**Kick-off: tracked fogging robot**

Contractors who fog greenhouses, orchards and sheds against insects want their people out of the fog. They need a radio-controlled tracked robot that carries a thermal fogger and its liquid. We expect about 60 orders a year, one at a time, so every machine must be buildable without a batch behind it.

**Targets**
- Passes an 800 mm doorway. With the barrel straight and level it stows in 2,000 mm length and 900 mm height.
- Aim for 140 kg dry. Full, it may never exceed 200 kg, the rating of the loading ramps.
- 70 mm ground clearance, standing.
- 2.5 km/h; climbs and holds on 20 degrees when full.
- 1.5 hours' mixed work on a charge. Customers own 48 V chargers.
- At least 40 litres of fog liquid an hour, 12 litres on board, fog carrying 20 m in still air.
- Fog can be aimed 40 degrees to either side and 10 degrees up. The aim changes once or twice a job.
- Electrics to IP54.
- One stop button halts travel, heat and liquid, on a slope too, even if the controller has failed. No liquid may flow unless the fogger is running.
- The hot barrel is guarded against touch.
- The contractor cleans the fogger's hot passages with hand tools.

**Must fit**
Our spare-parts stock holds one rubber track: 150 mm wide, 37 links of 60 mm pitch, with two rows of 16 mm high guide lugs inside, 54 mm apart. Use it.

**Money and shop**
Works cost: €7,000. We are a sheet-metal and welding shop with a small machine shop. No part may need a mould or die above €5,000. Two fitters assemble each machine.

# The design

I size the drive at the ramp limit, 200 kg or 1,962 N. On 20 degrees the slope takes 671 N. Rolling resistance, at a tenth of the load on the ground, adds 184 N, so climbing needs 855 N. Turning on the spot is the other case. With 525 mm of track between the end road wheels, 550 mm between track centres and a friction of 0.7, each track needs 0.7 × 1,962 × 0.525 / 4 / 0.55 = 328 N, and about 100 N more to roll.

**Where the barrel and the tanks go**

The fogger needs a long pipe, so it sets the length. I put it in a yoke on the front deck, with two liquid tanks behind it. Tanks beside the barrel would shorten the deck, but they would stand in its sweep. A fogger fixed to the hull would be cheaper, but it could not fog sideways while driving down a row.

Motors could turn the yoke. For an aim that changes once or twice a job, two gearmotors with drivers and seals don't earn their share of €7,000. Both axes are therefore set by hand and clamped with M8 screws in curved slots. If 20 kg hangs 100 mm ahead of the trunnions, the clamps must hold 20 N m. Two slot screws at 27 mm radius, 10 kN each and friction 0.15, hold 81 N m, enough for a 3 g bump. Yoke and cradle are 6 mm S355.

The hull is a 350 mm wide box of folded 3 mm S235, welded along its seams. A tube frame would need skins and seals as well. Ribs stand behind each running-gear mounting, and two 5 mm ribs stiffen the deck cover under the yoke.

**Getting two motors into 344 mm**

Nine teeth on the 60 mm belt give 540 mm a turn, an effective radius of 86 mm. A 650 W, 3,000 rpm motor gives 2.07 N m. Through 30:1 at 90% that is 56 N m at 100 rpm: 651 N a track and 3.2 km/h. Both cases are covered. Motors in line with the sprockets don't fit: motor and brake are 186 mm long, and two make 372 mm before any gearbox. Right-angle gearboxes let each motor lie along its wall.

The sprocket overhangs its two 6205 bearings. At the 110 N m peak the belt pulls 1,280 N, so the outer bearing carries 1,280 × 92.5 / 23 = 5.1 kN, against a static rating of about 7.8 kN. That leaves about 650 N for the track's own tension, both runs together. The gearbox is rated 120 N m. The spring-applied brake holds 4 × 30 = 120 N m a side, or 1,395 N at the belt.

The belt's lugs are driven by acetal toothed wheels between two steel discs. Acetal creeps under a screw, so the nine M6 screws clamp steel sleeves 84 mm long, and the plastic is 83.6 mm wide in all.

Three trailing arms a side give each road wheel 30 mm of lift. A rigid row of wheels would be cheaper, but would pass every stone on to the long barrel. At about 175 kg full, each pair of road wheels carries 286 N if the load is shared evenly. That is 31 N m on its arm, against 33 N m of spring preload, so the machine only just stands on its stops. Uneven load or track tension may lift an arm, but using up the 12 mm of spare clearance would take about 540 N at a wheel pair. The front arm also takes belt pull in reverse and has a 105 N/mm spring where the others have 45.

**Making fog without cooking the rest**

Electric heat fails early. Warming 40 litres an hour by only 200 K takes roughly 0.011 kg/s × 2 kJ/kg K × 200 K = 4.4 kW, or 92 A at 48 V. A petrol burner it is. One with a blower needs a fan and its power; a pulse-jet draws its own air, so I take that.

Chamber, cone and resonator are stainless 304, 1.5 mm thick. The burner is held at the rear and grows forward on a spider that slides in the muzzle tube, carrying the nozzles up to 8.6 mm along. The muzzle tube's nozzle holes are therefore 25 mm wide and set forward, and the liquid pipes slide on O-rings in their feed block. A 6 mm mica gasket and 4 mm phenolic spacers keep heat from the carburettors. The plastic petrol tank stands only 20 mm from the jacket, with the 2 mm frame between. It needs a heat shield, and its temperature must be worked out and tested.

Each nozzle has a 0.8 mm jet. At 1.5 bar it passes 0.50 mm² × 17.3 m/s × 0.73, about 23 litres an hour, so I fit two. A pressure switch on the manifold is in series with liquid pump and valve, so they run only while the burner does.

**What 60 a year allows**

Laser, brake and welding make the hull, plates and frames, with no dies of their own. The 32 wheels come in three diameters with one bore, turned from aluminium for two 6202 bearings each. Injection moulds for the tanks would break the tool limit; rotational moulding suits 3 mm HDPE walls and needs only simple moulds. Tracks, dampers, gearmotors, battery and valves are bought.

A 48 V, 30 Ah pack feeds both drivers through an 80 A fuse and a contactor; the drivers peak at 35 A each. One stop contact cuts the brakes' supply. The other drops the 12 V rail that feeds contactor, ignition, fuel valve and liquid pump. One cable with a sealed plug joins fogger and hull. The suction hose is tied to the rack, with slack for the swing.

**Assembly and soot**

With two fitters, I want bench assemblies. Gearmotors and drive shafts go into the welded hull first. Running gear is built up with its inner wheels and bolted on. The track slides on sideways, then the toothed wheels, outer discs and outer wheels close it in. Electrics, covers, rack, yoke and fogger follow. The hand pump then goes on above the fogger's strap, and the cable is plugged in last.

For soot, the yoke is turned to 45 degrees so that the burner clears the tanks. Manifold, spark lead, feed lines, two nozzles and six M4 screws come off, and the burner draws out rearward. The price of this layout is the deck cover: it carries rack and fogger, so reaching the drivers means taking out the tanks, undoing ten screws and lifting all of that. The same screws hold the rack, so it comes off first; two people then undo the yoke's three M8 screws and lift it off with the fogger, and the bare cover follows. Battery posts and main fuses are behind the nose cover.

**Check against the brief**

- Size: met. 700 mm over the tracks, 1,755 mm long, about 757 mm high over a carburettor hose.
- Mass: the 140 kg aim is missed; I estimate 160 kg dry. Full is about 175 kg, inside the ramp limit. Both need weighing. Losing 20 kg would take an aluminium hull and side plates, at more cost; will the buyer accept 160 kg?
- Clearance: met, 82 mm under the hull standing, or 52 mm with every arm fully up. The wheels' axles end flush with the tracks and carry thin lock nuts. Nuts of full height would need axles 6 mm longer at each end, and the road wheels' inner ends would then stand beside the tracks only about 60 mm up.
- Speed: met, 3.2 km/h. Pull and brakes suffice for 20 degrees; grip on wet grass is to be tested.
- Running time: to be tested. 1,440 Wh allows 960 W for 1.5 hours. Level driving at 200 kg takes about 350 W: 177 W at the tracks at 70% efficiency, and 100 W for brakes and fogger. Climbing without a break would fall short.
- Liquid: 46 litres an hour by calculation, and about 13 litres on board, so flow and fill are met on paper. The burner must also vaporise that flow; its heat output is still to be worked out, against 5.1 kW for warming alone. One fill lasts only 17 minutes. The 20 m carry is to be tested.
- Aim: met, 45 degrees each way and 15 up.
- IP54: to be tested on the hull, whose foam gaskets are squeezed from 3 to 2 mm. The fogger's control box is open below, to let petrol vapour out. The devices and terminals in it are therefore themselves sealed to IP54 or better, as are the liquid pump's motor and the pressure switch, which stand in the open.
- Stop and dead-burner cut-off: circuits in place, to be tested. The 12 V rail carries 4.8 A of its 5 A. The liquid pump's starting current comes on top, so the board must be able to give that rail more.
- Guarding: missed, except at the muzzle. There the guard sits on three rings; ending it at the second would leave the last 184 mm bare. It runs 8 mm past the muzzle's end, because a muzzle tube 400 K hotter than its guard grows 742 × 0.000017 × 400 = 5 mm ahead of it. At the rear, 28 mm of intake pipe are bare. So are the nozzles and their steel pipes, which stand outside the guard, the jacket's two end faces, and its lower left side, where the guard stops short of the frame. Slotted covers that unscrew for cleaning must enclose nozzles, pipes, intake and end faces. A separate guard must close the gap at the frame, since a wider sheet could not slide on past the saddles. Their shapes around valve levers, hoses and spark plug, and their fixings, have to be worked out; how hot they get is to be tested.
- Cleaning: met with hand tools. The burner clears the tanks by at least 100 mm as it draws out, and a brush then reaches through it.
- Track and 48 V supply: the track is met, with 37 links of 60 mm. The pack is lithium, so the buyer must say whether the chargers' voltage and plug suit it.
- Works cost and tool limit: not costed. Hand-set aim, folded sheet and rotational moulding serve them. A priced parts list must settle both, and the moulder's smallest order whether machines can be built singly.

With its guard, the barrel also reaches 761 mm ahead of the tracks, so the driver must watch it at walls. It could strike a person too, even sideways in a turn: 3.2 km/h at the tracks, 275 mm from the middle, is 4 m/s at the muzzle, 1,236 mm out. The controller must therefore keep the two tracks within 1.4 km/h of each other, a limit still to be programmed and tested. The muzzle then swings at 1.4 × 1,236 / 550 = 3.1 km/h, no faster than the machine drives. Flashing lights in the nose cover and the tail panel warn as long as the machine can move; with only one, the hull and the tanks would hide it from the other end.

The model below still lacks the covers, the guard at the frame and the petrol tank's heat shield. Only the question of weight may stay open when it is released.

design.py (build123d, millimetres) builds the pieces and their assembly, and ends with product, the parts list, where each made piece names the folder of its shop programs. Its other words: bodies: what moves as one, the first standing still; joins: how the copies of a body hold; joints: a tree, each at 0 in the pose drawn; stops: copies that meet at the end of a range; loops: pins that close a linkage; couples: gears, screws, belts and cables; rolls: how it runs on the floor; springs: their two ends; cables: drawn only; order: each copy with the way it comes from, and how far; show: about six seconds of the product at work; along: threaded on before the wire is fixed; carries: the load of its use; yearly: how many are made in a year; spec: the ratings, loads, sizes and flows of such a product; drives: what moves each axis; tools: tool points with their payload. Part 1 of 6:

FILE: design.py
"""Tracked thermal fogging robot. +x is the robot's left, -y is forward, z is up."""

import math
from collections import defaultdict
from functools import cache

from build123d import *
from build123d.topology import SkipClean


SIDES = (-1, 1)  # right, left
UPRIGHT = (Align.CENTER, Align.CENTER, Align.MIN)
HANGING = (Align.CENTER, Align.CENTER, Align.MAX)

# ---------------------------------------------------------------- standard parts
PITCH = {3: 0.5, 4: 0.7, 5: 0.8, 6: 1, 8: 1.25, 10: 1.5, 12: 1.75}
CLEAR = {3: 3.4, 4: 4.5, 5: 5.5, 6: 6.6, 8: 9, 10: 11, 12: 13.5}
CAP_HEAD = {3: (5.5, 2.5), 4: (7, 3), 5: (8.5, 4), 6: (10, 5), 8: (13, 6), 10: (16, 8), 12: (18, 10)}  # ISO 4762: across, key
BUTTON_HEAD = {3: (5.7, 1.65, 2), 4: (7.6, 2.2, 2.5), 5: (9.5, 2.75, 3), 6: (10.5, 3.3, 4), 8: (14, 4.4, 5)}  # ISO 7380: across, high, key
CLINCH = {3: (4.2, 6.3, 1.5), 4: (5.4, 7.9, 2), 5: (6.4, 8.7, 2), 6: (8.7, 11, 4)}  # hole, across, high
CLINCH_SHANK = 0.9
WHEEL_BEARING, WHEEL_WASHER = (15, 35, 11, 21.4), (13, 20, 2)  # 6202-2RS, two to a wheel: bore, outside, width, inner ring; ISO 7092
DRIVE_BEARING = (25, 52, 15, 33.6)  # 6205
WASHER_T, LOCK_WASHER = 1.6, (8.8, 14.8, 2)  # M8: ISO 7089; DIN 127 B pressed flat: bore, outside, thickness
SMALL_GROMMET, HOSE_GROMMET, SPINE_GROMMET = (12, 8, 1.5, 16, 2), (18, 14, 1.5, 23, 2), (40, 32, 2, 48, 2.2)  # hole, bore, panel, flange and its thickness
PORT, PORT_PITCH, PORT_DEEP, PORT_HOLE, TAIL_L = 10, 1, 7, 10, 25  # M10 x 1 at every hose tail, pipe, valve and nozzle
HOSE, PETROL_HOSE, SMALL_TAIL = 6, 4, 3.2  # bores of the hoses; the tails at the carburettors

# ---------------------------------------------------------------- hull
HULL_HALF, HULL_T, HULL_BEND = 175, 3, 3
HULL_IN = HULL_HALF - HULL_T
BELLY_Z, DECK_Z = 82, 337
FLOOR_Z = BELLY_Z + HULL_T
CHIN, TAIL_FOOT, TAIL, DECK_REAR, DECK_FRONT, NOSE = (-320, BELLY_Z), (480, BELLY_Z), (480, 212), (355, DECK_Z), (-362, DECK_Z), (-410, 312)
COVER_T, COVER_BEND = 2, 2
GASKET_T, GASKET_GAP, GASKET_W = 3, 2, 23  # soft closed-cell EPDM foam: free, squeezed, and its width on the deck
GASKET_STOP = 7.1  # self-clinching standoffs M5 take the screws, and stand as high as the squeezed foam
GUNWALE_W, GUNWALE_BEND, GUNWALE_FRONT, GUNWALE_REAR = 30, 5, -345, 329
RELIEF_SLIT = 1.5  # at each end of a gunwale's bend; the corner weld fills it
HATCH_HALF, HATCH_FRONT, HATCH_REAR = HULL_HALF - GUNWALE_W, -280, 310
FLOOR_LIP = 40
LID_HALF, LID_FRONT, LID_CORNER, LID_REAR, LID_T, LID_ROUND = 168, -345, -312, 350, 3, 8
LID_Z = DECK_Z + GASKET_GAP + LID_T
EDGE_SCREW_X, INNER_SCREW_X = 159, 67
SCREW_ROW = (-EDGE_SCREW_X, -INNER_SCREW_X, INNER_SCREW_X, EDGE_SCREW_X)
LID_SCREWS = [(0, -331), *((s * EDGE_SCREW_X, y) for s in SIDES for y in (-290, -85))]
FOOT_SCREWS = [(s * EDGE_SCREW_X, 112) for s in SIDES]
TRAY_SCREWS = [(x, 339) for x in (-EDGE_SCREW_X, 0, EDGE_SCREW_X)]
DECK_SCREWS, GUNWALE_SCREWS = LID_SCREWS + FOOT_SCREWS + TRAY_SCREWS, LID_SCREWS[1:] + FOOT_SCREWS
BROW_SCREWS = [(x, 15) for x in SCREW_ROW]  # across, and down the face from its upper edge
NOSE_SCREWS = [*((s * EDGE_SCREW_X, 30) for s in SIDES), *((x, 224) for x in SCREW_ROW)]
PANEL_SCREWS = [*((x, 22) for x in SCREW_ROW), *((s * EDGE_SCREW_X, 155) for s in SIDES)]
TAIL_SCREWS = [(x, 108) for x in SCREW_ROW]
WINDOW_HALF, NOSE_WINDOW, PANEL_WINDOW = 148, (40, 185), (32, 150)
NOSE_SEAL, PANEL_SEAL = (14, 234), (12, 166)
DISPLAY_AT, DISPLAY_FRAME, DISPLAY_CUT = (-80, 89), (130, 108), (112, 90)
DISPLAY_SCREWS = [(DISPLAY_AT[0] + s * 61, DISPLAY_AT[1] + k * 44) for s in SIDES for k in SIDES]
STOP_AT, KEY_AT, CHARGE_AT, AERIAL_AT = (45, 100), (112, 110), (112, 55), (45, 42)
NOSE_LIGHT_AT, TAIL_LIGHT_AT = (45, 75), (78, 62)  # each inside its cover's gasket
PANEL_HOLE, SOCKET_HOLE, AERIAL_HOLE = 22.3, 20.2, 8.2
FOGGER_SOCKET_AT = (40, 125)
SIDE_RIB_W, SIDE_RIB_OFF = 22, 13  # a pair from floor to gunwale at each standoff
DECK_RIB, DECK_RIB_OFF = (282, 28, 5), 45  # a pair under the swivel
DOUBLER, DOUBLER_T, DOUBLER_AT = (130, 118), 4, (411, 143)  # under each bearing housing
REST_OFF, REST_FROM, REST_STEP, REST_TO, REST_PLAY = 20, 250, 342, 450, 0.5  # a pair of ribs under each gearmotor

# ---------------------------------------------------------------- running gear
TRACK_X, TRACK_W, TRACK_T, TREAD_H, TRACK_LINKS, CORD_DEPTH = 275, 150, 10, 8, 37, 8
LUG_H, LUG_ROOT, LUG_TIP, LUG_W, LUG_X = 16, 24, 10, 16, 27
ROAD_D, IDLER_D, ROLLER_D, WHEEL_W = 100, 130, 78, 32
WHEEL_IN = 38  # from the track's middle to a wheel's inner face
WHEEL_RIM, WHEEL_HUB_D, WHEEL_DISH, WHEEL_BORE, WHEEL_SEAT = 6, 46, 8, 29, 2
IDLER_HOLES, IDLER_HOLE_D, IDLER_HOLE_R = 5, 16, 43
CLIP_GROOVE = {35: (37, 1.6, 1.5), 52: (55, 2.15, 2)}  # DIN 472: groove diameter, groove width, ring
BEARING_AT, BEARINGS_W = WHEEL_IN + WHEEL_SEAT, 2 * WHEEL_BEARING[2]
WHEEL_GRIP, JOURNAL_GRIP = 0.015, 0.01  # N7 round the wheels' bearings, k6 in the drive's
AXLE_HALF, AXLE_THREAD, AXLE_D, AXLE_COLLAR, AXLE_RELIEF = TRACK_W / 2, 12, 20, 22, (9.4, 3.15)  # flush with the track
JOURNAL_END = BEARING_AT + BEARINGS_W - 0.5
PLATE_T, PLATE_IN = 5, 27
PLATE_OUT = PLATE_IN + PLATE_T
PLATE_TOP, PLATE_DIP = 268, 246  # between the rollers the edge drops away from the track's lugs
PLATE_EDGE = [(343, PLATE_TOP), (311, PLATE_TOP), (289, PLATE_DIP), (127, PLATE_DIP), (105, PLATE_TOP), (73, PLATE_TOP), (51, PLATE_DIP), (-210, PLATE_DIP), (-232, PLATE_TOP), (-345, PLATE_TOP)]
PLATE_OUTLINE = [*PLATE_EDGE, (-422, 243), (-422, 207), (-385, 160), (-335, 160), (-300, 172), (-150, 172), (-135, 160), (-92, 160), (-62, 197), (112, 197), (140, 160), (185, 160), (215, 200), (305, 200), (343, 235)]
ROAD_Z = TRACK_T + TREAD_H + ROAD_D / 2
PIVOT_Z, PIVOT_YS = 185, (-362, -112, 163)
ARM_WHEEL = (110, ROAD_Z - PIVOT_Z)  # these three from the pivot
ARM_EYE, DAMPER_ANCHOR = (55, -63), (130, 37)
ARM_W, ARM_BOSS_R, ARM_END_R, ARM_ROLLER_R, ARM_SWING = 51.6, 22, 20, 17, 14
ARM_IN = ARM_W / 2 - PLATE_T
PIVOT_D, PIVOT_HEAD, PIVOT_GROOVE, ARM_TUBE_D = 16, (22, 2), (15.2, 1.1), 28
BUSH_D, BUSH_L, BUSH_GRIP, SLEEVE_BORE, PIVOT_PLAY = 18, 12, 0.06, 15.5, 0.8
PIVOT_CLEARANCE = BUSH_GRIP + 0.06  # off the pin: the pressed bush closes by its grip, and swells when wet
DAMPER_PIN_D, DAMPER_PIN_TAP, DAMPER_SEAT = 14, 16, 21
SPRING_D, SPRING_WIRE, LEAD_SPRING_WIRE = 40, 6, 7  # the lead arm also bears the track's pull, in reverse and in braking
ROLLER_Z, ROLLER_YS, IDLER_Y, LEAD_ROLLER_Y = 252, (-248, 89, 327), -390, -332
IDLER_Z = ROLLER_Z + (ROLLER_D - IDLER_D) / 2
IDLER_SLOT = (IDLER_Y - 15, IDLER_Y + 12)  # takes up 26 of track
TENSION_Y, TENSION_BAR, TENSION_TAP, TENSION_SCREW_L = -333, 20, 16, 80
SPANNER_WINDOW, SPANNER_WINDOW_Y = (42, 44, 6), -301  # in the outer plate, at the tension screw's head and nut
STANDOFFS, STANDOFF_D, STANDOFF_TAP = [(-292, 200), (-35, 215), (140, 215)], 32, 28
STANDOFF_L = TRACK_X - PLATE_OUT - HULL_HALF

# ---------------------------------------------------------------- track drive; lengths along the shaft count outward from the hull's side
DRIVE_Y, DRIVE_Z = 425, 140
SPROCKET_D, SPROCKET_T, SPROCKET_HALF, SPROCKET_EYE = 156, 6, 48, 70
TEETH, TOOTH_SCREW_R = 9, 58
TIE_SLEEVE = (7, 12, 2 * (SPROCKET_HALF - SPROCKET_T))  # the screws clamp disc and ring on these, not on the acetal
TOOTHED_HOLE = TIE_SLEEVE[1] + 0.1
GAP_R, GAP_ROOT_R, GAP_FLANK, TOOTHED_W, TOOTHED_BORE = 66, 7, 30, SPROCKET_HALF - SPROCKET_T - 0.2, 68.4  # the gaps that take the lugs
SPROCKET_AT = TRACK_X - HULL_HALF - SPROCKET_HALF
HUB_FROM, HUB_TO, HUB_SPIGOT, HUB_FLANGE, HUB_FLANGE_T, HUB_D, HUB_SCREW_R, HUB_SCREWS = 51, 91, 42, 68, 8, 40, 27, 6
SHAFT_FROM, SHAFT_D, SHAFT_STEP, SHAFT_COLLAR, COLLAR_L, SHAFT_TAP = -65, 22, -8, 31, 8, 25
KEY_B, KEY_L, KEY_DEEP, KEY_HUB, KEY_GRIP, KEY_ATS = 6, 32, 3.5, 2.8, 0.02, (-42, 71)  # DIN 6885 A
HOUSING_FROM, HOUSING_TO, HOUSING_SPIGOT, HOUSING_FLANGE, HOUSING_FLANGE_T, HOUSING_D, HOUSING_SCREW_R = -7, 49, 62, 104, 10, 66, 43
FLANGE_TO = DOUBLER_T + HOUSING_FLANGE_T
SEAL_D, SEAL_W, SEAL_AT, SEAL_GRIP = 40, 7, 47, 0.2
GEAR_HALF, GEAR_CORNER, GEAR_DEEP, GEAR_NECK, GEAR_OUT_D, GEAR_IN_D, GEAR_RATIO = 45, 14, 92, 65, 35, 24, 30
MOTOR_X, MOTOR_Y = HULL_IN - GEAR_DEEP / 2, DRIVE_Y - GEAR_NECK
MOTOR_D, MOTOR_L, MOTOR_FLANGE, MOTOR_PILOT, MOTOR_SCREW_R, MOTOR_SHAFT_D = 84, 150, (88, 10), 70, 52, 14
MOTOR_KEY_B, MOTOR_KEY_L, MOTOR_KEY_DEEP, MOTOR_KEY_HUB, MOTOR_KEY_ATS = 5, 16, 3, 2.3, (19, -MOTOR_L - 11)
BRAKE_D, BRAKE_L, BRAKE_SCREW_R = 84, 36, 35

# ---------------------------------------------------------------- electrics in the hull
BATTERY, BATTERY_Y, BATTERY_POST_X, BATTERY_POST_Z, BATTERY_POST_L = (200, 300, 139), -75, 25, 140, 12
PAN_T, PAN_H, PAN_PLAY, PAN_LEDGE = 2, 25, 2.5, 25
BULKHEAD_YS, BULKHEAD_FLANGE, BULKHEAD_WINDOW, SHELF_Z = (-250, 85), 25, (290, 70, 20), 232
FUSE_Z, FUSE_HALF = 200, 38  # the fuses and the battery's posts lie behind the nose cover
SHELF_HALF, SHELF_T = 141, 2
SHELF_TOP = SHELF_Z + SHELF_T
SHELF_SCREWS = [(s * 125, y + math.copysign(15, y)) for s in SIDES for y in BULKHEAD_YS]
PAD, PAD_YS = (170, 40, 8), (-45, -180)  # squeezed to 6
FOOT_T, TERMINAL_H = 3, 4  # mounting feet and terminals of the cased units
# middle, half the distance of the two screws along y
DRIVER_ATS, CONTACTOR_AT, CONVERTER_AT, RECEIVER_AT = [((s * 92, -5), 70) for s in SIDES], ((0, -45), 31), ((-95, -132), 43), ((-95, -213), 27)
SHELF_UNITS = [*DRIVER_ATS, CONTACTOR_AT, CONVERTER_AT, RECEIVER_AT]
BOARD, BOARD_T, BOARD_AT, BOARD_LIFT = (130, 100), 1.6, (50, -180), 10
BOARD_HOLES = [(s * (BOARD[0] / 2 - 5), k * (BOARD[1] / 2 - 5)) for s in SIDES for k in SIDES]
BOARD_PLUGS = {"supply": (-56, 20), "receiver": (-57, -18), "right driver": (-42, 43), "sense": (-24, 43), "display": (-8, 43), "contactor": (14, 43), "left driver": (40, 43), "fogger": (56, -8), "stop": (10, -42), "light": (-5, -42)}

# ---------------------------------------------------------------- tank rack
TRAY_HALF, TRAY_FRONT, TRAY_REAR, TRAY_H, TRAY_T = 174, 175, 355, 54, 3
DIVIDER_X = 40  # a tank stands between a divider and the tray's wall with 1.5 of play
TRAY_SLOT, TRAY_SLOT_PITCH, TRAY_SLOT_ZS, CHEEK_SLOT = (28, 7), 48, (17, 30, 43), (48, 9)
FOOT_W, FOOT_L, FOOT_H, FOOT_TOE = 30, 82, 38, 12
TUBE, TUBE_WALL, POST_X, RACK_TOP = 20, 1.5, 84, 594
HOOK_X, HOOK_T = 34, 3
HOOK_OUTLINE = [(TRAY_FRONT - TUBE, RACK_TOP), (215, RACK_TOP), (235, 690), (326, 690), (326, 622), (352, 622), (352, 730), (TRAY_FRONT - TUBE + 20, 730), (TRAY_FRONT - TUBE, 712)]
RUNG_YS, RUNG_Z, RUNG_H = (250, 338), 712, 28
TANK, TANK_AT, TANK_WALL, TANK_ROUND = (128, 171, 358), (106, 265), 3, (42, 24, 10)  # radii: upright edges, shoulder, foot
TANK_NECK, TANK_CAP, CAP_CROWN, NECK_ROUND = (56, 22), (68, 26), 6, 4  # under the cap
NECK_PITCH, NECK_TURNS, NECK_RIB, NECK_RIB_FROM, CAP_PLAY, CAP_RIB_BELOW = 6, 1.25, (2, 3.4, 1.2), 15.5, 1, 2.4  # S60 x 6 canister thread, and the same rib on the smaller petrol neck; rib: high, root, crest
TANK_Z = LID_Z + TRAY_T
TANK_PORT_XS, TANK_PORT_Z, TANK_PORT_D = (-14, 14), 302, 12
TEE_AT, TEE_PILOT = (-40, TRAY_FRONT - TUBE, RACK_TOP - TUBE / 2), 2.3
SUCTION_HOSE_D, TIE_AT, TIE_STRAP, TIE_HEAD = 12, (-POST_X, TRAY_FRONT - TUBE / 2, 465), (3.6, 1.2), (4.6, 6.4, 6.2)

# ---------------------------------------------------------------- yoke and cradle
SWIVEL_Y, SWIVEL_RANGE, SEAT_D, SEAT_H, SWIVEL_SCREW_R = -230, 45, 110, 12, 40
YOKE_Z = LID_Z + SEAT_H
YOKE_T, YOKE_BEND, YOKE_HALF, YOKE_W, YOKE_TOP_W, YOKE_DISC, YOKE_TOP = 6, 10, 121, 90, 60, 140, 522
TRUNNION_Z, TILT_SCREW_R, TILT_UP, TILT_DOWN = 473, 27, 15, 10
YOKE_HOLE, YOKE_HOLE_Z = 6, 395
CRADLE_PAD, CRADLE_PAD_T = (44, 60), 3  # the faces that the yoke is clamped on
CRADLE_HALF, CRADLE_W, CRADLE_Z, EAR_Z, EAR_L = YOKE_HALF - YOKE_T - CRADLE_PAD_T, 58, 439, 555, 30
EAR_SCREW_X = CRADLE_HALF + 17
TONGUE_X, TONGUE_W, TONGUE_L = 8, 56, 130  # reaches forward under the fogger's centre of mass
STRAP_T, STRAP_TOP, STRAP_HOLE_XS = 4, 677, (-82, -54, -26, 26, 54, 82)
CRADLE_LUG, LUG_SCREW_Z, LUG_SCREW_Y = (108, 48), 470, 43

# ---------------------------------------------------------------- fogger; along the barrel, lengths count forward from the robot's middle
BARREL_X, BARREL_Z = -28, 609
FRAME_T, FRAME_Z, SPINE_X, LIP_X, LIP_H = 2, CRADLE_Z + YOKE_T, 48, -26, 42
FRAME_FRONT, FRAME_HEEL = -452, -125
GUARD_T, WIDE_R, WIDE_FROM, WIDE_TO, WIDE_WRAP = 0.8, 63, 38, 480, 195
GUARD_SCREWS = [(135, 63), (270, 63), (270, 455)]  # of the wide guard: degrees from the robot's left toward the top, and along the barrel
NARROW_D, NARROW_TO, NARROW_WRAP = 80, 1234, 330  # past the muzzle's end, which grows forward by about 5
SEAM_GAP, SEAM_TO, SEAM_SCREW_R = 2, 49, 45.5  # the narrow guard's lips, below the barrel's axis
GUARD_SLOT, GUARD_ROW, NARROW_SLOTS, WIDE_SLOTS = (19, 5), 14, 10, 8
JACKET_D, JACKET_WALL, JACKET_FROM, JACKET_TO, DISC_T = 114, 1, 44, 482, 2
JACKET_FLANGE_BORE, JACKET_FLANGE_T, JACKET_SCREW_R, JACKET_SCREWS = 92, 4, 51.5, 6  # the burner draws out here
AIR_HOLES, AIR_HOLE_D, AIR_HOLE_R = 16, 13, 48
SLEEVE_D, SLEEVE_FROM, SLEEVE_TO = 90, 62, 320  # inner cooling jacket
MUZZLE_D, MUZZLE_WALL, MUZZLE_TO = 55, 1.2, 1226
GUARD_RING_ATS, PIPE_STAY_AT, SLEEVE_LUGS = (494, 1040, 1222), 564, 6
SADDLE_ATS, SADDLE_T, SADDLE_KNEE, SADDLE_FOOT = (150, 317), 3, (20, -58), 16
SADDLE_TAB, SADDLE_TAB_L, SADDLE_SCREW_YS, SADDLE_SCREW_BACK = (-135, 50), 25, (-120, 35), 15  # screwed to the spine
HOT_WALL, CHAMBER_D, CHAMBER_FROM, CHAMBER_TO, CONE_D, CONE_BEND, CONE_TO = 1.5, 70, 76, 196, 38, 3, 256
RESONATOR_D, RESONATOR_TO, SPIDER_AT = 30, 1130, 1090
INTAKE_D, INTAKE_FROM, INTAKE_FLANGE, INTAKE_SCREWS = 28, 4, (58, 50, 6), [(s * 17, k * 14.5) for s in SIDES for k in SIDES]
INTAKE_PIPE_FROM, INTAKE_PIPE_TO = INTAKE_FROM + 2, CHAMBER_FROM + 4
# Welded bosses: across, thread, and their ends as radii from the barrel's axis
NOZZLE_BOSS, PLUG_BOSS, GUARD_BOSS = (14, PORT, 12.5, 24), (20, 14, 8, 20), (10, 4, 54, 62)
NOZZLE_ATS, PLUG_AT, PLUG_PITCH = (754, 810), 24, 1.25
(BOSS_FROM, BOSS_TO), PLUG_THREAD = NOZZLE_BOSS[2:], PLUG_BOSS[1]
NOZZLE_HEX, NOZZLE_HEX_TO, NOZZLE_TO, NOZZLE_BORE, NOZZLE_RELIEF = 12, 46, 54.5, 5.2, 8.6
NOZZLE_JET, JET_L = 0.8, 4  # 23 l/h each at 1.5 bar
NOZZLE_HOLE, NOZZLE_HOLE_ATS = 25, [z + 4.5 for z in NOZZLE_ATS]  # the hot burner carries the nozzles up to 8.6 forward
LEAD_D, LEAD_WALL, LEAD_BEND = 6, 1, 15  # stainless pipes from the valves to the nozzles: 550 C at a dry nozzle is under 80 C at its valve
NOZZLE_SOCKET, FITTING_FLOOR, FITTING_L = 5.5, 8, 20  # compression joints for 6 mm pipe
NOZZLE_SOCKET_D, FERRULE_MOUTH, FERRULE_CONE, FERRULE_NOSE = 6.2, 7.5, 24, 6.6  # the nozzle's port, with the cone that closes the ferrule: ISO 8434-1, LL 6
MANIFOLD, MANIFOLD_BORE, MANIFOLD_PORT, GALLERY_L, TEST_PORT_Z = (134, 42, 40), 18.5, 22, 124, 8
INTAKE_GASKET_T = 6  # the heat break between burner and manifold
MANIFOLD_Y = -INTAKE_FROM + INTAKE_GASKET_T + MANIFOLD[1] / 2
MANIFOLD_TOP = BARREL_Z + MANIFOLD[2] / 2
CARB_X, CARB, CARB_SCREW, THROAT_D = 48, (38, 42, 66), 15, 16
CARB_GASKET_T, AIR_FLANGE = 4, (22, 38, 3)  # a second heat break, and what holds the air box off the manifold
CARB_CAP, CAP_ROUND, CAP_CHAMFER, CAP_COUNTERBORE = (48, 56, 17), 6, 2.5, (8, 7)
AIR_BOX, AIR_BOX_TOP, AIR_BOX_POINT, AIR_WALL, AIR_PLATE_T = (48, 104, 28), 29, (10, 22), 2.5, 2
AIR_THROAT_Z, AIR_THROAT_D, AIR_SCREW_Z, AIR_BOSS_D, AIR_TAP = 36, 14, 13, 9, 13
LOUVRE, LOUVRES = (12, 5), [(s * 13, 16.5 - 9 * k) for s in SIDES for k in range(8)]  # round-ended
FILTER_PLACE, CARB_TAP = (-76, -18, 523), 15
BOX_T, BOX_X, BOX_FRONT, BOX_TOP, BOX_FOOT = 1.5, 104.5, -405, 664, 452
BOX_DEEP = BOX_X - BOX_T - SPINE_X
BOX_SCREWS = [(y, z) for y in (-375, -160) for z in (502, 612)]
START_AT, BOX_INLET, SPINE_HOLE_AT = (88, 638), (86, 482), (-255, 490)
# On the spine: middle, half the distance of the screws
COIL_AT, FUEL_VALVE_AT, STRIP_AT, LIQUID_VALVE_AT = SPINE_UNITS = ((-325, 560), 40), ((-255, 560), 24), ((-186, 575), 32), ((-350, BOX_INLET[1]), 24)
CLAMP_W, CLAMP_WALL, CLAMP_REACH, CLAMP_RISE = 12, 2, 16, 11  # takes the pull of the fogger's cable off the strip
CLAMP_AT = (STRIP_AT[0][0] - CLAMP_REACH, 470)
HOLDER_X, HOLDER_FRONT, HOLDER_REAR, HOLDER_TOP = 116, -120, 48, 632
VENT, VENT_PITCH, VENT_ROWS, GAUGE_SLOT = (42, 6), 18, 8, (150, 12)
PETROL_TANK, PETROL_ROUND, PETROL_NECK, PETROL_CAP, PETROL_NECK_Y = (64, 162, 196), (12, 9, 9), (40, 28), (52, 26), 50
PETROL_X, PETROL_PORT_YS = (SPINE_X + HOLDER_X - BOX_T) / 2, (-55, -30)
PUMP_X, PUMP_Z, PUMP_D, PUMP_BORE, PUMP_FROM, PUMP_TO, PUMP_STROKE = 66, 720, 38, 35, 62, 420, 280
PUMP_CAP_L, PUMP_SPIGOT, PUMP_SCREW_AT, ROD_D, GRIP_D, GRIP_L = 10, 12, 6, 10, 28, 84
PISTON_L, PISTON_LAND, PISTON_TAP, PISTON_GROOVE = 28, 6, 22, (30.8, 3.15)  # O-ring 30 x 2.5
INLET_D, INLET_AT, VENT_D, VENT_AT = 6, (0, -10), 3, (0, -12)  # air comes in through the guide, and through a check valve in the piston
POST_ATS, POST_W, POST_RING, POST_NECK, POST_SLIT, POST_FOOT, POST_SCREW_Z = (150, 355), 28, 44, 22, 8, (32, 6), 28
POST_SCREW_X, POST_SCREW_Y = 26.5, 8
POST_SCREWS = [(PUMP_X + POST_SCREW_X, -at + k * POST_SCREW_Y) for at in POST_ATS for k in SIDES]
POST_BAR, POST_BAR_AT = (34, 241, 4), (83, -252.5)  # under the control box's top
FOOT_PLAY, GUIDE_PLAY, GUIDE_BORE, GUIDE_TAP, GRIP_SOCKET, GRIP_TAP, ROD_THREAD = 0.3, 0.45, ROD_D + 0.2, 7, 4, 28, 18
LIQUID_PUMP_AT, LIQUID_PUMP_SCREW_X, LIQUID_MOTOR_D = (4, 503), 36, 48
PUMP_PLATE_OUTLINE = [(SPINE_X, FRAME_Z), (SPINE_X, 520), (22, 540), (-18, 540), (-50, 512), (-50, FRAME_Z)]
PUMP_PLATE_HOLE, PUMP_PLATE_HOLE_AT = 5, (-37, 472)
RAIL, RAIL_X, RAIL_Z, RAIL_SCREW_AT = (24, 14), -50, 512, (-370, 502.5)
FEED_X, FEED_ZS, FEED_LS, FEED_BLOCK, FEED_BLOCK_Z = 62, (612, 588), (160, 235), (25, 40, 70), 597
FEED_PORT_X, FEED_SCREWS, FEED_GALLERY_Y = -3, [(8, s * 29) for s in SIDES], 9  # from the block's middle
FEED_GALLERY_D, FEED_GALLERY_L, FEED_BORE, FEED_THREAD = 7, 53, 6, 10
# The feed pipes slide in the block on O-rings 7.5 x 1.5, and so follow the nozzles as the burner grows
FEED_SOCKET, FEED_IN, FEED_SPIGOT_D, FEED_GROOVE, FEED_LAND, FEED_LEAD_IN = 22, 20, 9.9, (7.6, 2), 3, 11.5
VALVE_L, VALVE_STEM, VALVE_REACH = 40, 24, 66


# ================================================================ geometry that several pieces use
def polar(radius, degrees, about=(0, 0)):
    return (about[0] + radius * math.cos(math.radians(degrees)), about[1] + radius * math.sin(math.radians(degrees)))


def heading(a, b):
    return math.degrees(math.atan2(b[1] - a[1], b[0] - a[0]))


def toward(a, b, distance):
    return polar(distance, heading(a, b), a)


def shifted(points, depths):
    """An open path with each stretch moved to its left by its depth."""
    ways = [heading(a, b) for a, b in zip(points, points[1:])]
    moved = [polar(depths[0], ways[0] + 90, points[0])]
    for point, before, after, near, far in zip(points[1:], ways, ways[1:], depths, depths[1:]):
        turn = math.radians(after - before)
        moved.append(polar((near * math.cos(turn) - far) / math.sin(turn), before, polar(near, before + 90, point)))
    return [*moved, polar(depths[-1], ways[-1] + 90, points[-1])]


def bent(plane, path, thickness, radius):
    """Section of a sheet that lies to the left of the path, bent at each corner with that inside radius."""
    other = shifted(path, [thickness] * (len(path) - 1))
    with BuildSketch(plane) as section:
        Polygon(*path, *other[::-1], align=None)
        for k in range(1, len(path) - 1):
            turns_left = math.sin(math.radians(heading(path[k], path[k + 1]) - heading(path[k - 1], path[k]))) > 0
            outside, inside = (path[k], other[k]) if turns_left else (other[k], path[k])
            fillet(section.vertices().sort_by_distance((*inside, 0))[0], radius)
            fillet(section.vertices().sort_by_distance((*outside, 0))[0], radius + thickness)
    return section.sketch


def half_section(*points):
    """Section of a turned piece, from (diameter, z) corners."""
    with BuildSketch(Plane.XZ) as section:
        Polygon(*[(d / 2, z) for d, z in points], align=None)
    return section.sketch


def blind_hole(d, depth):
    """A drilled hole below z = 0, with its 118 degree point."""
    with BuildPart() as drill:
        revolve(half_section((0, 0), (0, -depth - 0.3 * d), (d, -depth), (d, 0)), Axis.Z)
    return drill.part


def both_ends(half):
    """(diameter, z) corners of a piece whose two ends are alike, from those of its upper half."""
    return [*((d, -z) for d, z in half[::-1]), *half]


def tangents(circles):
    """For circles (centre, radius) in anticlockwise order: the outward direction of the tangent that leaves each."""
    return [heading(a, b) - math.degrees(math.acos((ra - rb) / math.dist(a, b))) for (a, ra), (b, rb) in zip(circles, circles[1:] + circles[:1])]


def wrap(circles, gap=0):
    """The closed line that runs round the circles at a distance."""
    ways, edges = tangents(circles), []
    for k, (centre, radius) in enumerate(circles):
        following, its_radius = circles[(k + 1) % len(circles)]
        arrive, leave = ways[k - 1], ways[k - 1] + (ways[k] - ways[k - 1]) % 360
        edges.append(Edge.make_three_point_arc(*[polar(radius + gap, a, centre) for a in (arrive, (arrive + leave) / 2, leave)]))
        edges.append(Edge.make_line(polar(radius + gap, leave, centre), polar(its_radius + gap, leave, following)))
    return Wire(edges)


def face_plane(upper, lower):
    """On a sloping face of the hull: x across, y down the face from its upper edge, z along the normal."""
    down = Vector(0, *polar(1, heading(upper, lower)))
    return Plane((0, *upper), x_dir=(1, 0, 0), z_dir=Vector(1, 0, 0).cross(down))


BROW_FACE, NOSE_FACE, PANEL_FACE, TAIL_FACE = face_plane(DECK_FRONT, NOSE), face_plane(NOSE, CHIN), face_plane(DECK_REAR, TAIL), face_plane(TAIL, TAIL_FOOT)
# The plating lies under the covers and their gaskets.
UNDER_SEAL = COVER_T + GASKET_GAP
(HULL_FOOT, HULL_TAIL, HULL_REAR, HULL_FRONT, HULL_NOSE, HULL_CHIN) = shifted([(0, BELLY_Z), TAIL_FOOT, TAIL, DECK_REAR, DECK_FRONT, NOSE, CHIN, (0, BELLY_Z)], [0, COVER_T, UNDER_SEAL, 0, COVER_T, UNDER_SEAL, 0])[1:-1]
BOW_SEAM, STERN_SEAM = toward(HULL_CHIN, HULL_NOSE, FLOOR_LIP), toward(HULL_FOOT, HULL_TAIL, FLOOR_LIP)

IDLER, SPROCKET = (IDLER_Y, IDLER_Z), (DRIVE_Y, DRIVE_Z)
ROAD_WHEELS = [(y + ARM_WHEEL[0], ROAD_Z) for y in PIVOT_YS]
TRACK_CIRCLES = [(SPROCKET, SPROCKET_D / 2), ((ROLLER_YS[-1], ROLLER_Z), ROLLER_D / 2), (IDLER, IDLER_D / 2), (ROAD_WHEELS[0], ROAD_D / 2), (ROAD_WHEELS[-1], ROAD_D / 2)]
TRACK_WAYS = tangents(TRACK_CIRCLES)
# The lead roller touches the track's rising run from inside.
RISE_NORMAL = polar(1, TRACK_WAYS[2])
LEAD_ROLLER = (LEAD_ROLLER_Y, IDLER_Z + ((IDLER_D - ROLLER_D) / 2 - RISE_NORMAL[0] * (LEAD_ROLLER_Y - IDLER_Y)) / RISE_NORMAL[1])
ARM_ROLLER = (LEAD_ROLLER[0] - PIVOT_YS[0], LEAD_ROLLER[1] - PIVOT_Z)
DAMPER_L = math.dist(ARM_EYE, DAMPER_ANCHOR)
DAMPER_STROKE = DAMPER_L - math.dist(polar(math.hypot(*ARM_EYE), heading((0, 0), ARM_EYE) + ARM_SWING), DAMPER_ANCHOR)
SPRING_L = DAMPER_L - 2 * DAMPER_SEAT
TOOTH_PHASE = TRACK_WAYS[-1] + 180 / TEETH  # the teeth stand between the lugs


# ================================================================ standard parts
def shank(d, length):
    return half_section((0, 0), (0, -length), (d - 1.2 * PITCH[d], -length), (d, 0.6 * PITCH[d] - length), (d, 0))


def hexagon(across_flats, z=0):
    with BuildSketch(Plane.XY.offset(z)) as section:
        RegularPolygon(across_flats / 2, 6, major_radius=False)
    return section.sketch


@cache
def make_cap_screw(d, length):
    across, key = CAP_HEAD[d]
    with BuildPart() as screw:
        revolve(half_section((0, 0), (across, 0), (across, 0.9 * d), (across - 0.2 * d, d), (0, d)), Axis.Z)
        revolve(shank(d, length), Axis.Z)
        extrude(hexagon(key, d), amount=-0.55 * d, mode=Mode.SUBTRACT)
    return screw.part


@cache
def make_button_screw(d, length):
    across, high, key = BUTTON_HEAD[d]
    with BuildPart() as screw:
        with BuildSketch(Plane.XZ):
            with BuildLine():
                Polyline((0.65 * key, high), (0, high), (0, 0), (across / 2, 0), (across / 2, 0.15 * high))
                RadiusArc((across / 2, 0.15 * high), (0.65 * key, high), -0.6 * across)
            make_face()
        revolve(axis=Axis.Z)
        revolve(shank(d, length), Axis.Z)
        extrude(hexagon(key, high), amount=-0.6 * high, mode=Mode.SUBTRACT)
    return screw.part


@cache
def make_tension_screw():
    with BuildPart() as screw:
        extrude(hexagon(16), amount=6.4)
        revolve(shank(10, TENSION_SCREW_L), Axis.Z)
    return screw.part


@cache
def make_tapping_screw():
    with BuildPart() as screw:
        revolve(half_section((0, 2.4), (3.5, 2.4), (5.5, 1.4), (5.5, 0), (2.9, 0), (2.9, -7.2), (0, -9.5)), Axis.Z)
        with Locations((0, 0, 2.4)), PolarLocations(0, 2, angular_range=180):
            Box(3, 0.7, 3, mode=Mode.SUBTRACT)
    return screw.part


@cache
def make_nut(d, across_flats, high, collar=0):
    with BuildPart() as nut:
        extrude(hexagon(across_flats), amount=high)
        if collar:  # it holds the nylon ring
            revolve(half_section((0, high), (0.94 * across_flats, high), (0.94 * across_flats, high + collar / 2), (0.8 * across_flats, high + collar), (0, high + collar)), Axis.Z)
        Hole(d / 2)
    return nut.part


@cache
def make_ring(bore, outside, width):
    with BuildPart() as ring:
        Cylinder(outside / 2, width, align=UPRIGHT)
        Hole(bore / 2)
    return ring.part


@cache
def make_lock_washer():
    _, outside, thickness = LOCK_WASHER
    with BuildPart() as washer:
        add(make_ring(*LOCK_WASHER))
        with Locations(Location((outside / 2, 0, thickness / 2), (30, 0, 0))):
            Box(outside / 2, 0.5, 4 * thickness, mode=Mode.SUBTRACT)
    return washer.part


@cache
def make_inner_ring(bearing):
    bore, _, width, shoulder = bearing
    with BuildPart() as ring:
        revolve(half_section((bore + 1, 0), (shoulder, 0), (shoulder, width), (bore + 1, width), (bore, width - 0.5), (bore, 0.5)), Axis.Z)
    return ring.part


@cache
def make_outer_ring(bearing):
    _, outside, width, shoulder = bearing
    with BuildPart() as ring:
        revolve(half_section((shoulder + 0.1, 0), (outside - 1, 0), (outside, 0.5), (outside, width - 0.5), (outside - 1, width), (shoulder + 0.1, width)), Axis.Z)
    return ring.part


@cache
def make_clinch_nut(d):
    hole, across, high = CLINCH[d]
    with BuildPart() as nut:
        revolve(half_section((d, -CLINCH_SHANK), (hole, -CLINCH_SHANK), (hole, 0), (across, 0), (across, high), (d, high)), Axis.Z)
    return nut.part


@cache
def make_bore_circlip(bore):
    groove, _, thickness = CLIP_GROOVE[bore]
    with BuildPart() as clip:
        with BuildSketch():
            Circle(groove / 2)
            with Locations((0, -0.02 * bore)):
                Circle(groove / 2 - 0.078 * bore, mode=Mode.SUBTRACT)
            with Locations((0, -groove / 2 + 0.09 * bore)):
                RectangleRounded(0.42 * bore, 0.12 * bore, 1)
            Circle(groove / 2, mode=Mode.INTERSECT)
            Rectangle(0.17 * bore, groove, align=(Align.CENTER, Align.MAX), mode=Mode.SUBTRACT)
        extrude(amount=thickness)
    return clip.part


@cache
def make_pivot_circlip():
    with BuildPart() as clip:
        with BuildSketch():
            with Locations((0, 0.4)):
                Circle(9.4)
            with Locations((0, -8.3)):
                Rectangle(10, 4.6)
            Circle(PIVOT_GROOVE[0] / 2, mode=Mode.SUBTRACT)
            Rectangle(3.3, 12, align=(Align.CENTER, Align.MAX), mode=Mode.SUBTRACT)
        extrude(amount=1)
    return clip.part


@cache
def make_key(width, length):
    with BuildPart() as key:
        with BuildSketch():
            SlotOverall(length, width)
        extrude(amount=width)
    return key.part


@cache
def make_arm_bush():
    with BuildPart() as bush:
        revolve(half_section((PIVOT_D, 1), (24, 1), (24, 0), (BUSH_D + BUSH_GRIP, 0), (BUSH_D + BUSH_GRIP, 1.8 - BUSH_L), (BUSH_D - 0.9, 1 - BUSH_L), (PIVOT_D, 1 - BUSH_L)), Axis.Z)
    return bush.part


@cache
def make_shaft_seal():
    shaft = DRIVE_BEARING[0]
    with BuildPart() as seal:
        revolve(half_section((SEAL_D - 1, 0), (SEAL_D + SEAL_GRIP, 0.7), (SEAL_D + SEAL_GRIP, 6.3), (SEAL_D - 1, SEAL_W), (36, SEAL_W), (36, 2), (29.5, 2), (29.5, 6.6), (28, 6.6), (shaft, 5), (28, 2), (shaft, 0.7), (shaft, 0.3), (28, 0)), Axis.Z)
    return seal.part


@cache
def make_spacer(d, length, across_flats, stud):
    """Male-female hexagon standoff."""
    with BuildPart() as spacer:
        Cylinder(0.59 * across_flats, length, align=UPRIGHT)
        chamfer(spacer.edges().filter_by(GeomType.CIRCLE), 0.08 * across_flats)
        with BuildSketch():
            RegularPolygon(across_flats / 2, 6, major_radius=False, rotation=30)
        extrude(amount=length, mode=Mode.INTERSECT)
        undercut, relief, lead = d - 1.3 * PITCH[d], -1.5 * PITCH[d], 0.6 * PITCH[d]
        revolve(half_section((0, 0), (undercut, 0), (undercut, relief), (d, relief), (d, lead - stud), (d - 2 * lead, -stud), (0, -stud)), Axis.Z)
        with Locations((0, 0, length)):
            Hole(d / 2, 2 * d)
    return spacer.part


def barbs(hose, start, length):
    """(diameter, z) corners up a hose tail."""
    step = length / 4
    return [(hose, start), *(corner for k in (1, 2, 3) for corner in ((hose, start + k * step), (hose + 1, start + k * step))), (hose - 0.2, start + length)]


@cache
def make_hose_tail():
    with BuildPart() as tail:
        extrude(hexagon(14), amount=5)
        Cylinder(PORT / 2, PORT_DEEP, align=HANGING)
        revolve(half_section((0, 5), *barbs(HOSE, 5, TAIL_L - 5), (0, TAIL_L)), Axis.Z)
        Hole(2)
    return tail.part


@cache
def make_grommet(size):
    """The panel lies below z = 0."""
    hole, bore, panel, across, flange = size
    with BuildPart() as grommet:
        with Locations((0, 0, flange / 2), (0, 0, -panel - flange / 2)):
            Cylinder(across / 2, flange)
        fillet(grommet.edges(), 0.4 * flange)
        Cylinder(hole / 2, panel, align=HANGING)
        Hole(bore / 2)
    return grommet.part


# ================================================================ hull
def drive_holes():
    """For a bearing housing's spigot and screws."""
    with BuildSketch() as holes:
        with Locations(SPROCKET):
            Circle(HOUSING_SPIGOT / 2 + 0.15)
            with PolarLocations(HOUSING_SCREW_R, 4, 45):
                Circle(CLEAR[8] / 2)
    return holes.sketch


def hull_side(side):
    wall, edge = side * HULL_HALF, side * HATCH_HALF
    root, length = DECK_Z - GUNWALE_BEND - HULL_T, GUNWALE_REAR - GUNWALE_FRONT
    with BuildPart() as plate:
        with BuildSketch(Plane.YZ.offset(wall)) as web:
            Polygon(HULL_CHIN, HULL_FOOT, HULL_TAIL, HULL_REAR, HULL_FRONT, HULL_NOSE, align=None)
            fillet(web.vertices(), HULL_BEND + HULL_T)
            with Locations((GUNWALE_FRONT + length / 2, DECK_Z)):  # room for the bend
                Rectangle(length + 2 * RELIEF_SLIT, 2 * (DECK_Z - root) + 4, mode=Mode.SUBTRACT)
            add(drive_holes(), mode=Mode.SUBTRACT)
            with Locations(*STANDOFFS):
                Circle(CLEAR[12] / 2, mode=Mode.SUBTRACT)
        extrude(amount=-side * HULL_T)
        gunwale = [(wall, root - 3), (wall, DECK_Z), (edge, DECK_Z)][::side]
        extrude(bent(Plane.XZ.offset(-GUNWALE_REAR), gunwale, HULL_T, GUNWALE_BEND), amount=length)
        with Locations(*[(x, y, DECK_Z) for x, y in GUNWALE_SCREWS if x * side > 0]):
            Hole(GASKET_STOP / 2, 2 * HULL_T)
    return plate.part


@cache
def make_left_side():
    return hull_side(1)


@cache
def make_right_side():
    with BuildPart() as plate:
        add(mirror(make_left_side(), Plane.YZ, mode=Mode.PRIVATE))
    return plate.part


@cache
def make_doubler():
    with BuildPart() as plate:
        with BuildSketch(Plane.YZ):
            with Locations(DOUBLER_AT):
                RectangleRounded(*DOUBLER, 10)
            add(drive_holes(), mode=Mode.SUBTRACT)
        extrude(amount=DOUBLER_T / 2, both=True)
    return plate.part


@cache
def make_side_rib():
    with BuildPart() as rib:
        with BuildSketch(Plane.XZ) as outline:
            with Locations((HULL_IN, FLOOR_Z)):
                Rectangle(SIDE_RIB_W, DECK_Z - HULL_T - FLOOR_Z, align=(Align.MAX, Align.MIN))
            chamfer(outline.vertices().group_by(Axis.X)[-1].sort_by(Axis.Y)[-1], GUNWALE_BEND + 1)
        extrude(amount=HULL_T / 2, both=True)
    return rib.part


@cache
def make_drive_rest():  # the gearmotor lies on two of these until its bearing housing centres it
    under_gearbox, under_motor = (DRIVE_Z - drop - REST_PLAY for drop in (GEAR_HALF, math.sqrt((MOTOR_D / 2) ** 2 - (REST_OFF - HULL_T / 2) ** 2)))
    with BuildPart() as rest:
        with BuildSketch(Plane.YZ):
            Polygon((REST_FROM, FLOOR_Z), (REST_TO, FLOOR_Z), (REST_TO, under_gearbox), (REST_STEP, under_gearbox), (REST_STEP - 6, under_motor), (REST_FROM, under_motor), align=None)
        extrude(amount=HULL_T / 2, both=True)
    return rest.part


def drilled(face, points, d, depth=10):
    """Drills square to a sloping face, that deep on both sides of it."""
    return [Solid.make_cylinder(d / 2, 2 * depth, Plane(face.from_local_coords((*at, -depth)), z_dir=face.z_dir)) for at in points]


def window(face, span, half=WINDOW_HALF):
    with BuildSketch(face) as opening:
        with Locations((0, sum(span) / 2)):
            RectangleRounded(2 * half, span[1] - span[0], 10)
    return opening.sketch


def between_gunwales():
    """What the deck strips of bow and stern give up to the gunwales, against which they are butt-welded."""
    with BuildSketch(Plane.XY.offset(DECK_Z)) as notches:
        with Locations(*[(s * (HATCH_HALF + GUNWALE_W / 2), (GUNWALE_FRONT + GUNWALE_REAR) / 2) for s in SIDES]):
            Rectangle(GUNWALE_W, GUNWALE_REAR - GUNWALE_FRONT)
    return notches.sketch


@cache
def make_bow():
    with BuildPart() as bow:
        extrude(bent(Plane.YZ, [(HATCH_FRONT, DECK_Z), HULL_FRONT, HULL_NOSE, BOW_SEAM], HULL_T, HULL_BEND), amount=HULL_IN, both=True)
        extrude(between_gunwales(), amount=-10, mode=Mode.SUBTRACT)
        extrude(window(NOSE_FACE, NOSE_WINDOW), amount=10, both=True, mode=Mode.SUBTRACT)
        add(drilled(BROW_FACE, BROW_SCREWS, CLINCH[5][0]) + drilled(NOSE_FACE, NOSE_SCREWS[:2], GASKET_STOP), mode=Mode.SUBTRACT)
        with Locations((*LID_SCREWS[0], DECK_Z)):
            Hole(GASKET_STOP / 2, 2 * HULL_T)
    return bow.part


@cache
def make_stern():
    with BuildPart() as stern:
        extrude(bent(Plane.YZ, [STERN_SEAM, HULL_TAIL, HULL_REAR, (HATCH_REAR, DECK_Z)], HULL_T, HULL_BEND), amount=HULL_IN, both=True)
        extrude(between_gunwales(), amount=-10, mode=Mode.SUBTRACT)
        extrude(window(PANEL_FACE, PANEL_WINDOW), amount=10, both=True, mode=Mode.SUBTRACT)
        add(drilled(PANEL_FACE, PANEL_SCREWS, GASKET_STOP), mode=Mode.SUBTRACT)
        with Locations(*[(*at, DECK_Z) for at in TRAY_SCREWS]):
            Hole(GASKET_STOP / 2, 2 * HULL_T)
    return stern.part


@cache
def make_floor():
    with BuildPart() as floor:
        extrude(bent(Plane.YZ, [BOW_SEAM, HULL_CHIN, HULL_FOOT, STERN_SEAM], HULL_T, HULL_BEND), amount=HULL_IN, both=True)
        add(drilled(NOSE_FACE, NOSE_SCREWS[2:], GASKET_STOP) + drilled(TAIL_FACE, TAIL_SCREWS, CLINCH[5][0]), mode=Mode.SUBTRACT)
    return floor.part


@cache
def make_bulkhead():
    with BuildPart() as wall:
        extrude(bent(Plane.YZ, [(BULKHEAD_FLANGE, SHELF_Z), (0, SHELF_Z), (0, FLOOR_Z)], HULL_T, HULL_BEND), amount=HULL_IN, both=True)
        with BuildSketch(Plane.XZ):
            with Locations((0, BATTERY_POST_Z)):
                RectangleRounded(*BULKHEAD_WINDOW)
            with Locations(*[(s * FUSE_HALF, FUSE_Z) for s in SIDES]):
                Circle(CLINCH[4][0] / 2)
        extrude(amount=10, both=True, mode=Mode.SUBTRACT)
        with Locations(*[(x, y - BULKHEAD_YS[1], SHELF_Z) for x, y in SHELF_SCREWS if y > 0]):
            Hole(CLINCH[5][0] / 2, 2 * HULL_T)
    return wall.part


def pan(width, length, high, thickness):
    """A tray with four flanges and open corners, standing on z = 0."""
    inset = 2 * thickness + 1.5
    with BuildPart() as tray:
        for plane, span, run in ((Plane.XZ, width, length), (Plane.YZ, length, width)):
            extrude(bent(plane, [(-span / 2, high), (-span / 2, 0), (span / 2, 0), (span / 2, high)], thickness, thickness), amount=run / 2 - inset, both=True)
    return tray.part


@cache
def make_battery_pan():
    with BuildPart() as tray:
        add(pan(BATTERY[0] + 2 * (PAN_T + PAN_PLAY), BATTERY[1] + 2 * (PAN_T + PAN_PLAY), PAN_H, PAN_T))
        with BuildSketch():
            RectangleRounded(BATTERY[0] - 2 * PAN_LEDGE, BATTERY[1] - 2 * PAN_LEDGE, 20)
        extrude(amount=PAN_T, mode=Mode.SUBTRACT)
    return tray.part


@cache
def make_nose_cover():
    with BuildPart() as cover:
        extrude(bent(Plane.YZ, [DECK_FRONT, NOSE, toward(CHIN, NOSE, 4)], COVER_T, COVER_BEND), amount=HULL_HALF, both=True)
        add(drilled(BROW_FACE, BROW_SCREWS, CLEAR[5]) + drilled(NOSE_FACE, NOSE_SCREWS, CLEAR[5]) + drilled(NOSE_FACE, [NOSE_LIGHT_AT], PANEL_HOLE), mode=Mode.SUBTRACT)
    return cover.part


@cache
def make_tail_cover():
    with BuildPart() as cover:
        extrude(bent(Plane.YZ, [toward(TAIL_FOOT, TAIL, 5), TAIL, toward(DECK_REAR, TAIL, 1)], COVER_T, COVER_BEND), amount=HULL_HALF, both=True)
        add(drilled(PANEL_FACE, PANEL_SCREWS, CLEAR[5]) + drilled(TAIL_FACE, TAIL_SCREWS, CLEAR[5]), mode=Mode.SUBTRACT)
        with BuildSketch(PANEL_FACE):
            with Locations(DISPLAY_AT):
                RectangleRounded(*DISPLAY_CUT, 2)
            for points, d in ((DISPLAY_SCREWS, CLINCH[3][0]), ((STOP_AT, KEY_AT, TAIL_LIGHT_AT), PANEL_HOLE), ((CHARGE_AT,), SOCKET_HOLE), ((AERIAL_AT,), AERIAL_HOLE)):
                with Locations(*points):
                    Circle(d / 2)
        extrude(amount=-COVER_T, mode=Mode.SUBTRACT)
    return cover.part

def cover_gasket(span, opening, screws):
    with BuildSketch() as frame:
        with Locations((0, sum(span) / 2)):
            RectangleRounded(2 * HULL_IN, span[1] - span[0], 5)
        with Locations((0, sum(opening) / 2)):
            RectangleRounded(2 * WINDOW_HALF, opening[1] - opening[0], 10, mode=Mode.SUBTRACT)
        with Locations(*screws):
            Circle(GASKET_STOP / 2 + 0.2, mode=Mode.SUBTRACT)
    return frame.sketch


@cache
def make_nose_gasket():
    with BuildPart() as gasket:
        extrude(cover_gasket(NOSE_SEAL, NOSE_WINDOW, NOSE_SCREWS), amount=GASKET_T)
    return gasket.part


@cache
def make_tail_gasket():
    with BuildPart() as gasket:
        extrude(cover_gasket(PANEL_SEAL, PANEL_WINDOW, PANEL_SCREWS), amount=GASKET_T)
    return gasket.part


def lid_outline(inset=0):
    half, rear = LID_HALF - inset, LID_REAR - inset
    with BuildSketch() as outline:
        with BuildLine():
            ThreePointArc((-half, LID_CORNER + inset), (0, LID_FRONT + inset), (half, LID_CORNER + inset))
            Polyline((half, LID_CORNER + inset), (half, rear), (-half, rear), (-half, LID_CORNER + inset))
        make_face()
        fillet(outline.vertices(), LID_ROUND)
    return outline.sketch


@cache
def make_deck_gasket():
    with BuildPart() as gasket:
        extrude(lid_outline(), amount=GASKET_T)
        extrude(lid_outline(GASKET_W), amount=GASKET_T, mode=Mode.SUBTRACT)
        with Locations(*DECK_SCREWS):
            Hole(GASKET_STOP / 2 + 0.2)
    return gasket.part


@cache
def make_deck_cover():
    with BuildPart() as lid:
        extrude(lid_outline(), amount=LID_T)
        with Locations(*DECK_SCREWS):
            Hole(CLEAR[5] / 2)
        with Locations(FOGGER_SOCKET_AT):
            Hole(SOCKET_HOLE / 2)
    return lid.part


@cache
def make_deck_rib():
    length, high, thickness = DECK_RIB
    with BuildPart() as rib:
        with BuildSketch(Plane.XZ) as outline:
            Rectangle(length, high, align=(Align.CENTER, Align.MAX))
            chamfer(outline.vertices().group_by(Axis.Y)[0], high / 2)
        extrude(amount=thickness / 2, both=True)
    return rib.part


# ================================================================ running gear
@cache
def make_track():
    cord = wrap(TRACK_CIRCLES, CORD_DEPTH)
    first = cord.param_at_point(polar(SPROCKET_D / 2 + CORD_DEPTH, TRACK_WAYS[-1], SPROCKET))

    def station(links):
        """On the cord line: x along the track, y outward, z across."""
        at = (first + links / TRACK_LINKS) % 1
        along = cord.tangent_at(at)
        return Plane(Plane.YZ.from_local_coords(cord.position_at(at)), x_dir=(0, -along.X, -along.Y), z_dir=(1, 0, 0)).location

    face, top = TRACK_T - CORD_DEPTH, TRACK_T + TREAD_H - CORD_DEPTH
    with BuildPart() as lug:
        with BuildSketch():
            Polygon((-LUG_ROOT / 2, 3 - CORD_DEPTH), (-LUG_TIP / 2, -CORD_DEPTH - LUG_H), (LUG_TIP / 2, -CORD_DEPTH - LUG_H), (LUG_ROOT / 2, 3 - CORD_DEPTH), align=None)
        extrude(amount=LUG_W / 2, both=True)
    with BuildPart() as bar:
        with BuildSketch():
            Polygon((-8, face - 3), (8, face - 3), (5, top), (-5, top), align=None)
        extrude(amount=TRACK_W / 2 - 1, both=True)
    with BuildPart() as blocks:  # a rectangular block in the middle, a slanted one at each edge
        with BuildSketch(Plane.XZ.offset(4 - face)):
            Rectangle(26, 44)
            for s in SIDES:
                Polygon(*[(-14, s * 32), (2, s * 32), (14, s * 70), (-2, s * 70)][::s], align=None)
        extrude(amount=-(TREAD_H + 3))
    with BuildPart() as track:
        with BuildSketch(Plane.YZ):
            add(Face(wrap(TRACK_CIRCLES, TRACK_T)))
            add(Face(wrap(TRACK_CIRCLES)), mode=Mode.SUBTRACT)
        extrude(amount=TRACK_W / 2, both=True)
        links = range(TRACK_LINKS)
        add([*(station(k) * Pos(0, 0, s * LUG_X) * lug.part for k in links for s in SIDES), *(station(k) * bar.part for k in links), *(station(k + 0.5) * blocks.part for k in links)])
    return track.part


def side_plate():
    with BuildPart() as plate:
        with BuildSketch(Plane.YZ) as outline:
            Polygon(*PLATE_OUTLINE, align=None)
            fillet(outline.vertices(), 16)
            with Locations(*[(y, PIVOT_Z) for y in PIVOT_YS]):
                Circle(PIVOT_D / 2, mode=Mode.SUBTRACT)
            with Locations(*[(y, ROLLER_Z) for y in ROLLER_YS]):
                Circle(WHEEL_BEARING[0] / 2 + 0.15, mode=Mode.SUBTRACT)
            with Locations((sum(IDLER_SLOT) / 2, IDLER_Z)):
                SlotCenterToCenter(IDLER_SLOT[1] - IDLER_SLOT[0], WHEEL_BEARING[0] + 0.3, mode=Mode.SUBTRACT)
            with Locations(*[(y + DAMPER_ANCHOR[0], PIVOT_Z + DAMPER_ANCHOR[1]) for y in PIVOT_YS], (TENSION_Y, IDLER_Z)):
                Circle(8.4 / 2, mode=Mode.SUBTRACT)
        extrude(amount=PLATE_T / 2, both=True)
    return plate.part


@cache
def make_outer_plate():
    with BuildPart() as plate:
        add(side_plate())
        with BuildSketch(Plane.YZ):
            with Locations((SPANNER_WINDOW_Y, IDLER_Z)):
                RectangleRounded(*SPANNER_WINDOW)
        extrude(amount=PLATE_T, both=True, mode=Mode.SUBTRACT)
    return plate.part


@cache
def make_inner_plate():
    with BuildPart() as plate:
        add(side_plate())
        with Locations(Plane.YZ), Locations(*STANDOFFS):
            Hole(CLEAR[12] / 2)
    return plate.part


def tapped_rod(d, length, thread, depth):
    """Section of a rod with chamfered ends that is tapped from each end."""
    end = length / 2
    outside = [(thread + 1, end), (d - 1, end), (d, end - 0.5)]
    return half_section(*both_ends(outside[::-1] + [(thread, end - 0.5), (thread, end - depth), (0, end - depth - 0.3 * thread)]))


@cache
def make_standoff():
    with BuildPart() as standoff:
        revolve(tapped_rod(STANDOFF_D, STANDOFF_L, 12, STANDOFF_TAP), Axis.Z)
    return standoff.part


@cache
def make_anchor_pin():
    with BuildPart() as pin:
        revolve(tapped_rod(DAMPER_PIN_D, 2 * PLATE_IN, 8, DAMPER_PIN_TAP), Axis.Z)
    return pin.part


@cache
def make_eye_pin():
    with BuildPart() as pin:
        revolve(tapped_rod(DAMPER_PIN_D, 2 * ARM_IN, 8, DAMPER_PIN_TAP), Axis.Z)
    return pin.part


@cache
def make_tension_block():
    with BuildPart() as block:
        Box(2 * PLATE_IN, TENSION_BAR, TENSION_BAR)
        with Locations(Plane.XZ):
            Hole(10 / 2)
        with Locations(*[Plane((s * PLATE_IN, 0, 0), z_dir=(s, 0, 0)) for s in SIDES]):
            Hole(8 / 2, TENSION_TAP)
    return block.part


PIVOT_CLIP_AT = -2 * PLATE_OUT - PIVOT_PLAY


@cache
def make_pivot_pin():
    d, (head, head_t), (groove, groove_w) = PIVOT_D - PIVOT_CLEARANCE, PIVOT_HEAD, PIVOT_GROOVE
    clip = PIVOT_CLIP_AT
    with BuildPart() as pin:
        revolve(half_section((0, head_t), (head - 1, head_t), (head, head_t - 0.5), (head, 0), (d, 0), (d, clip), (groove, clip), (groove, clip - groove_w), (d, clip - groove_w), (d, clip - 2.8), (d - 1.4, clip - 3.5), (0, clip - 3.5)), Axis.Z)
    return pin.part


def arm_outline(roller):
    circles = [((0, 0), ARM_BOSS_R), *([(ARM_ROLLER, ARM_ROLLER_R)] if roller else []), (ARM_WHEEL, ARM_END_R)]
    with BuildSketch(Plane.YZ) as outline:
        add(Face(wrap(circles)))
        Circle(ARM_TUBE_D / 2 + 0.1, mode=Mode.SUBTRACT)
        with Locations(*[centre for centre, _ in circles[1:]]):
            Circle(AXLE_D / 2 + 0.1, mode=Mode.SUBTRACT)
        with Locations(ARM_EYE):
            Circle(8.4 / 2, mode=Mode.SUBTRACT)
    return outline.sketch


@cache
def make_arm_plate():
    with BuildPart() as plate:
        extrude(arm_outline(roller=False), amount=PLATE_T / 2, both=True)
    return plate.part


@cache
def make_lead_arm_plate():
    with BuildPart() as plate:
        extrude(arm_outline(roller=True), amount=PLATE_T / 2, both=True)
    return plate.part
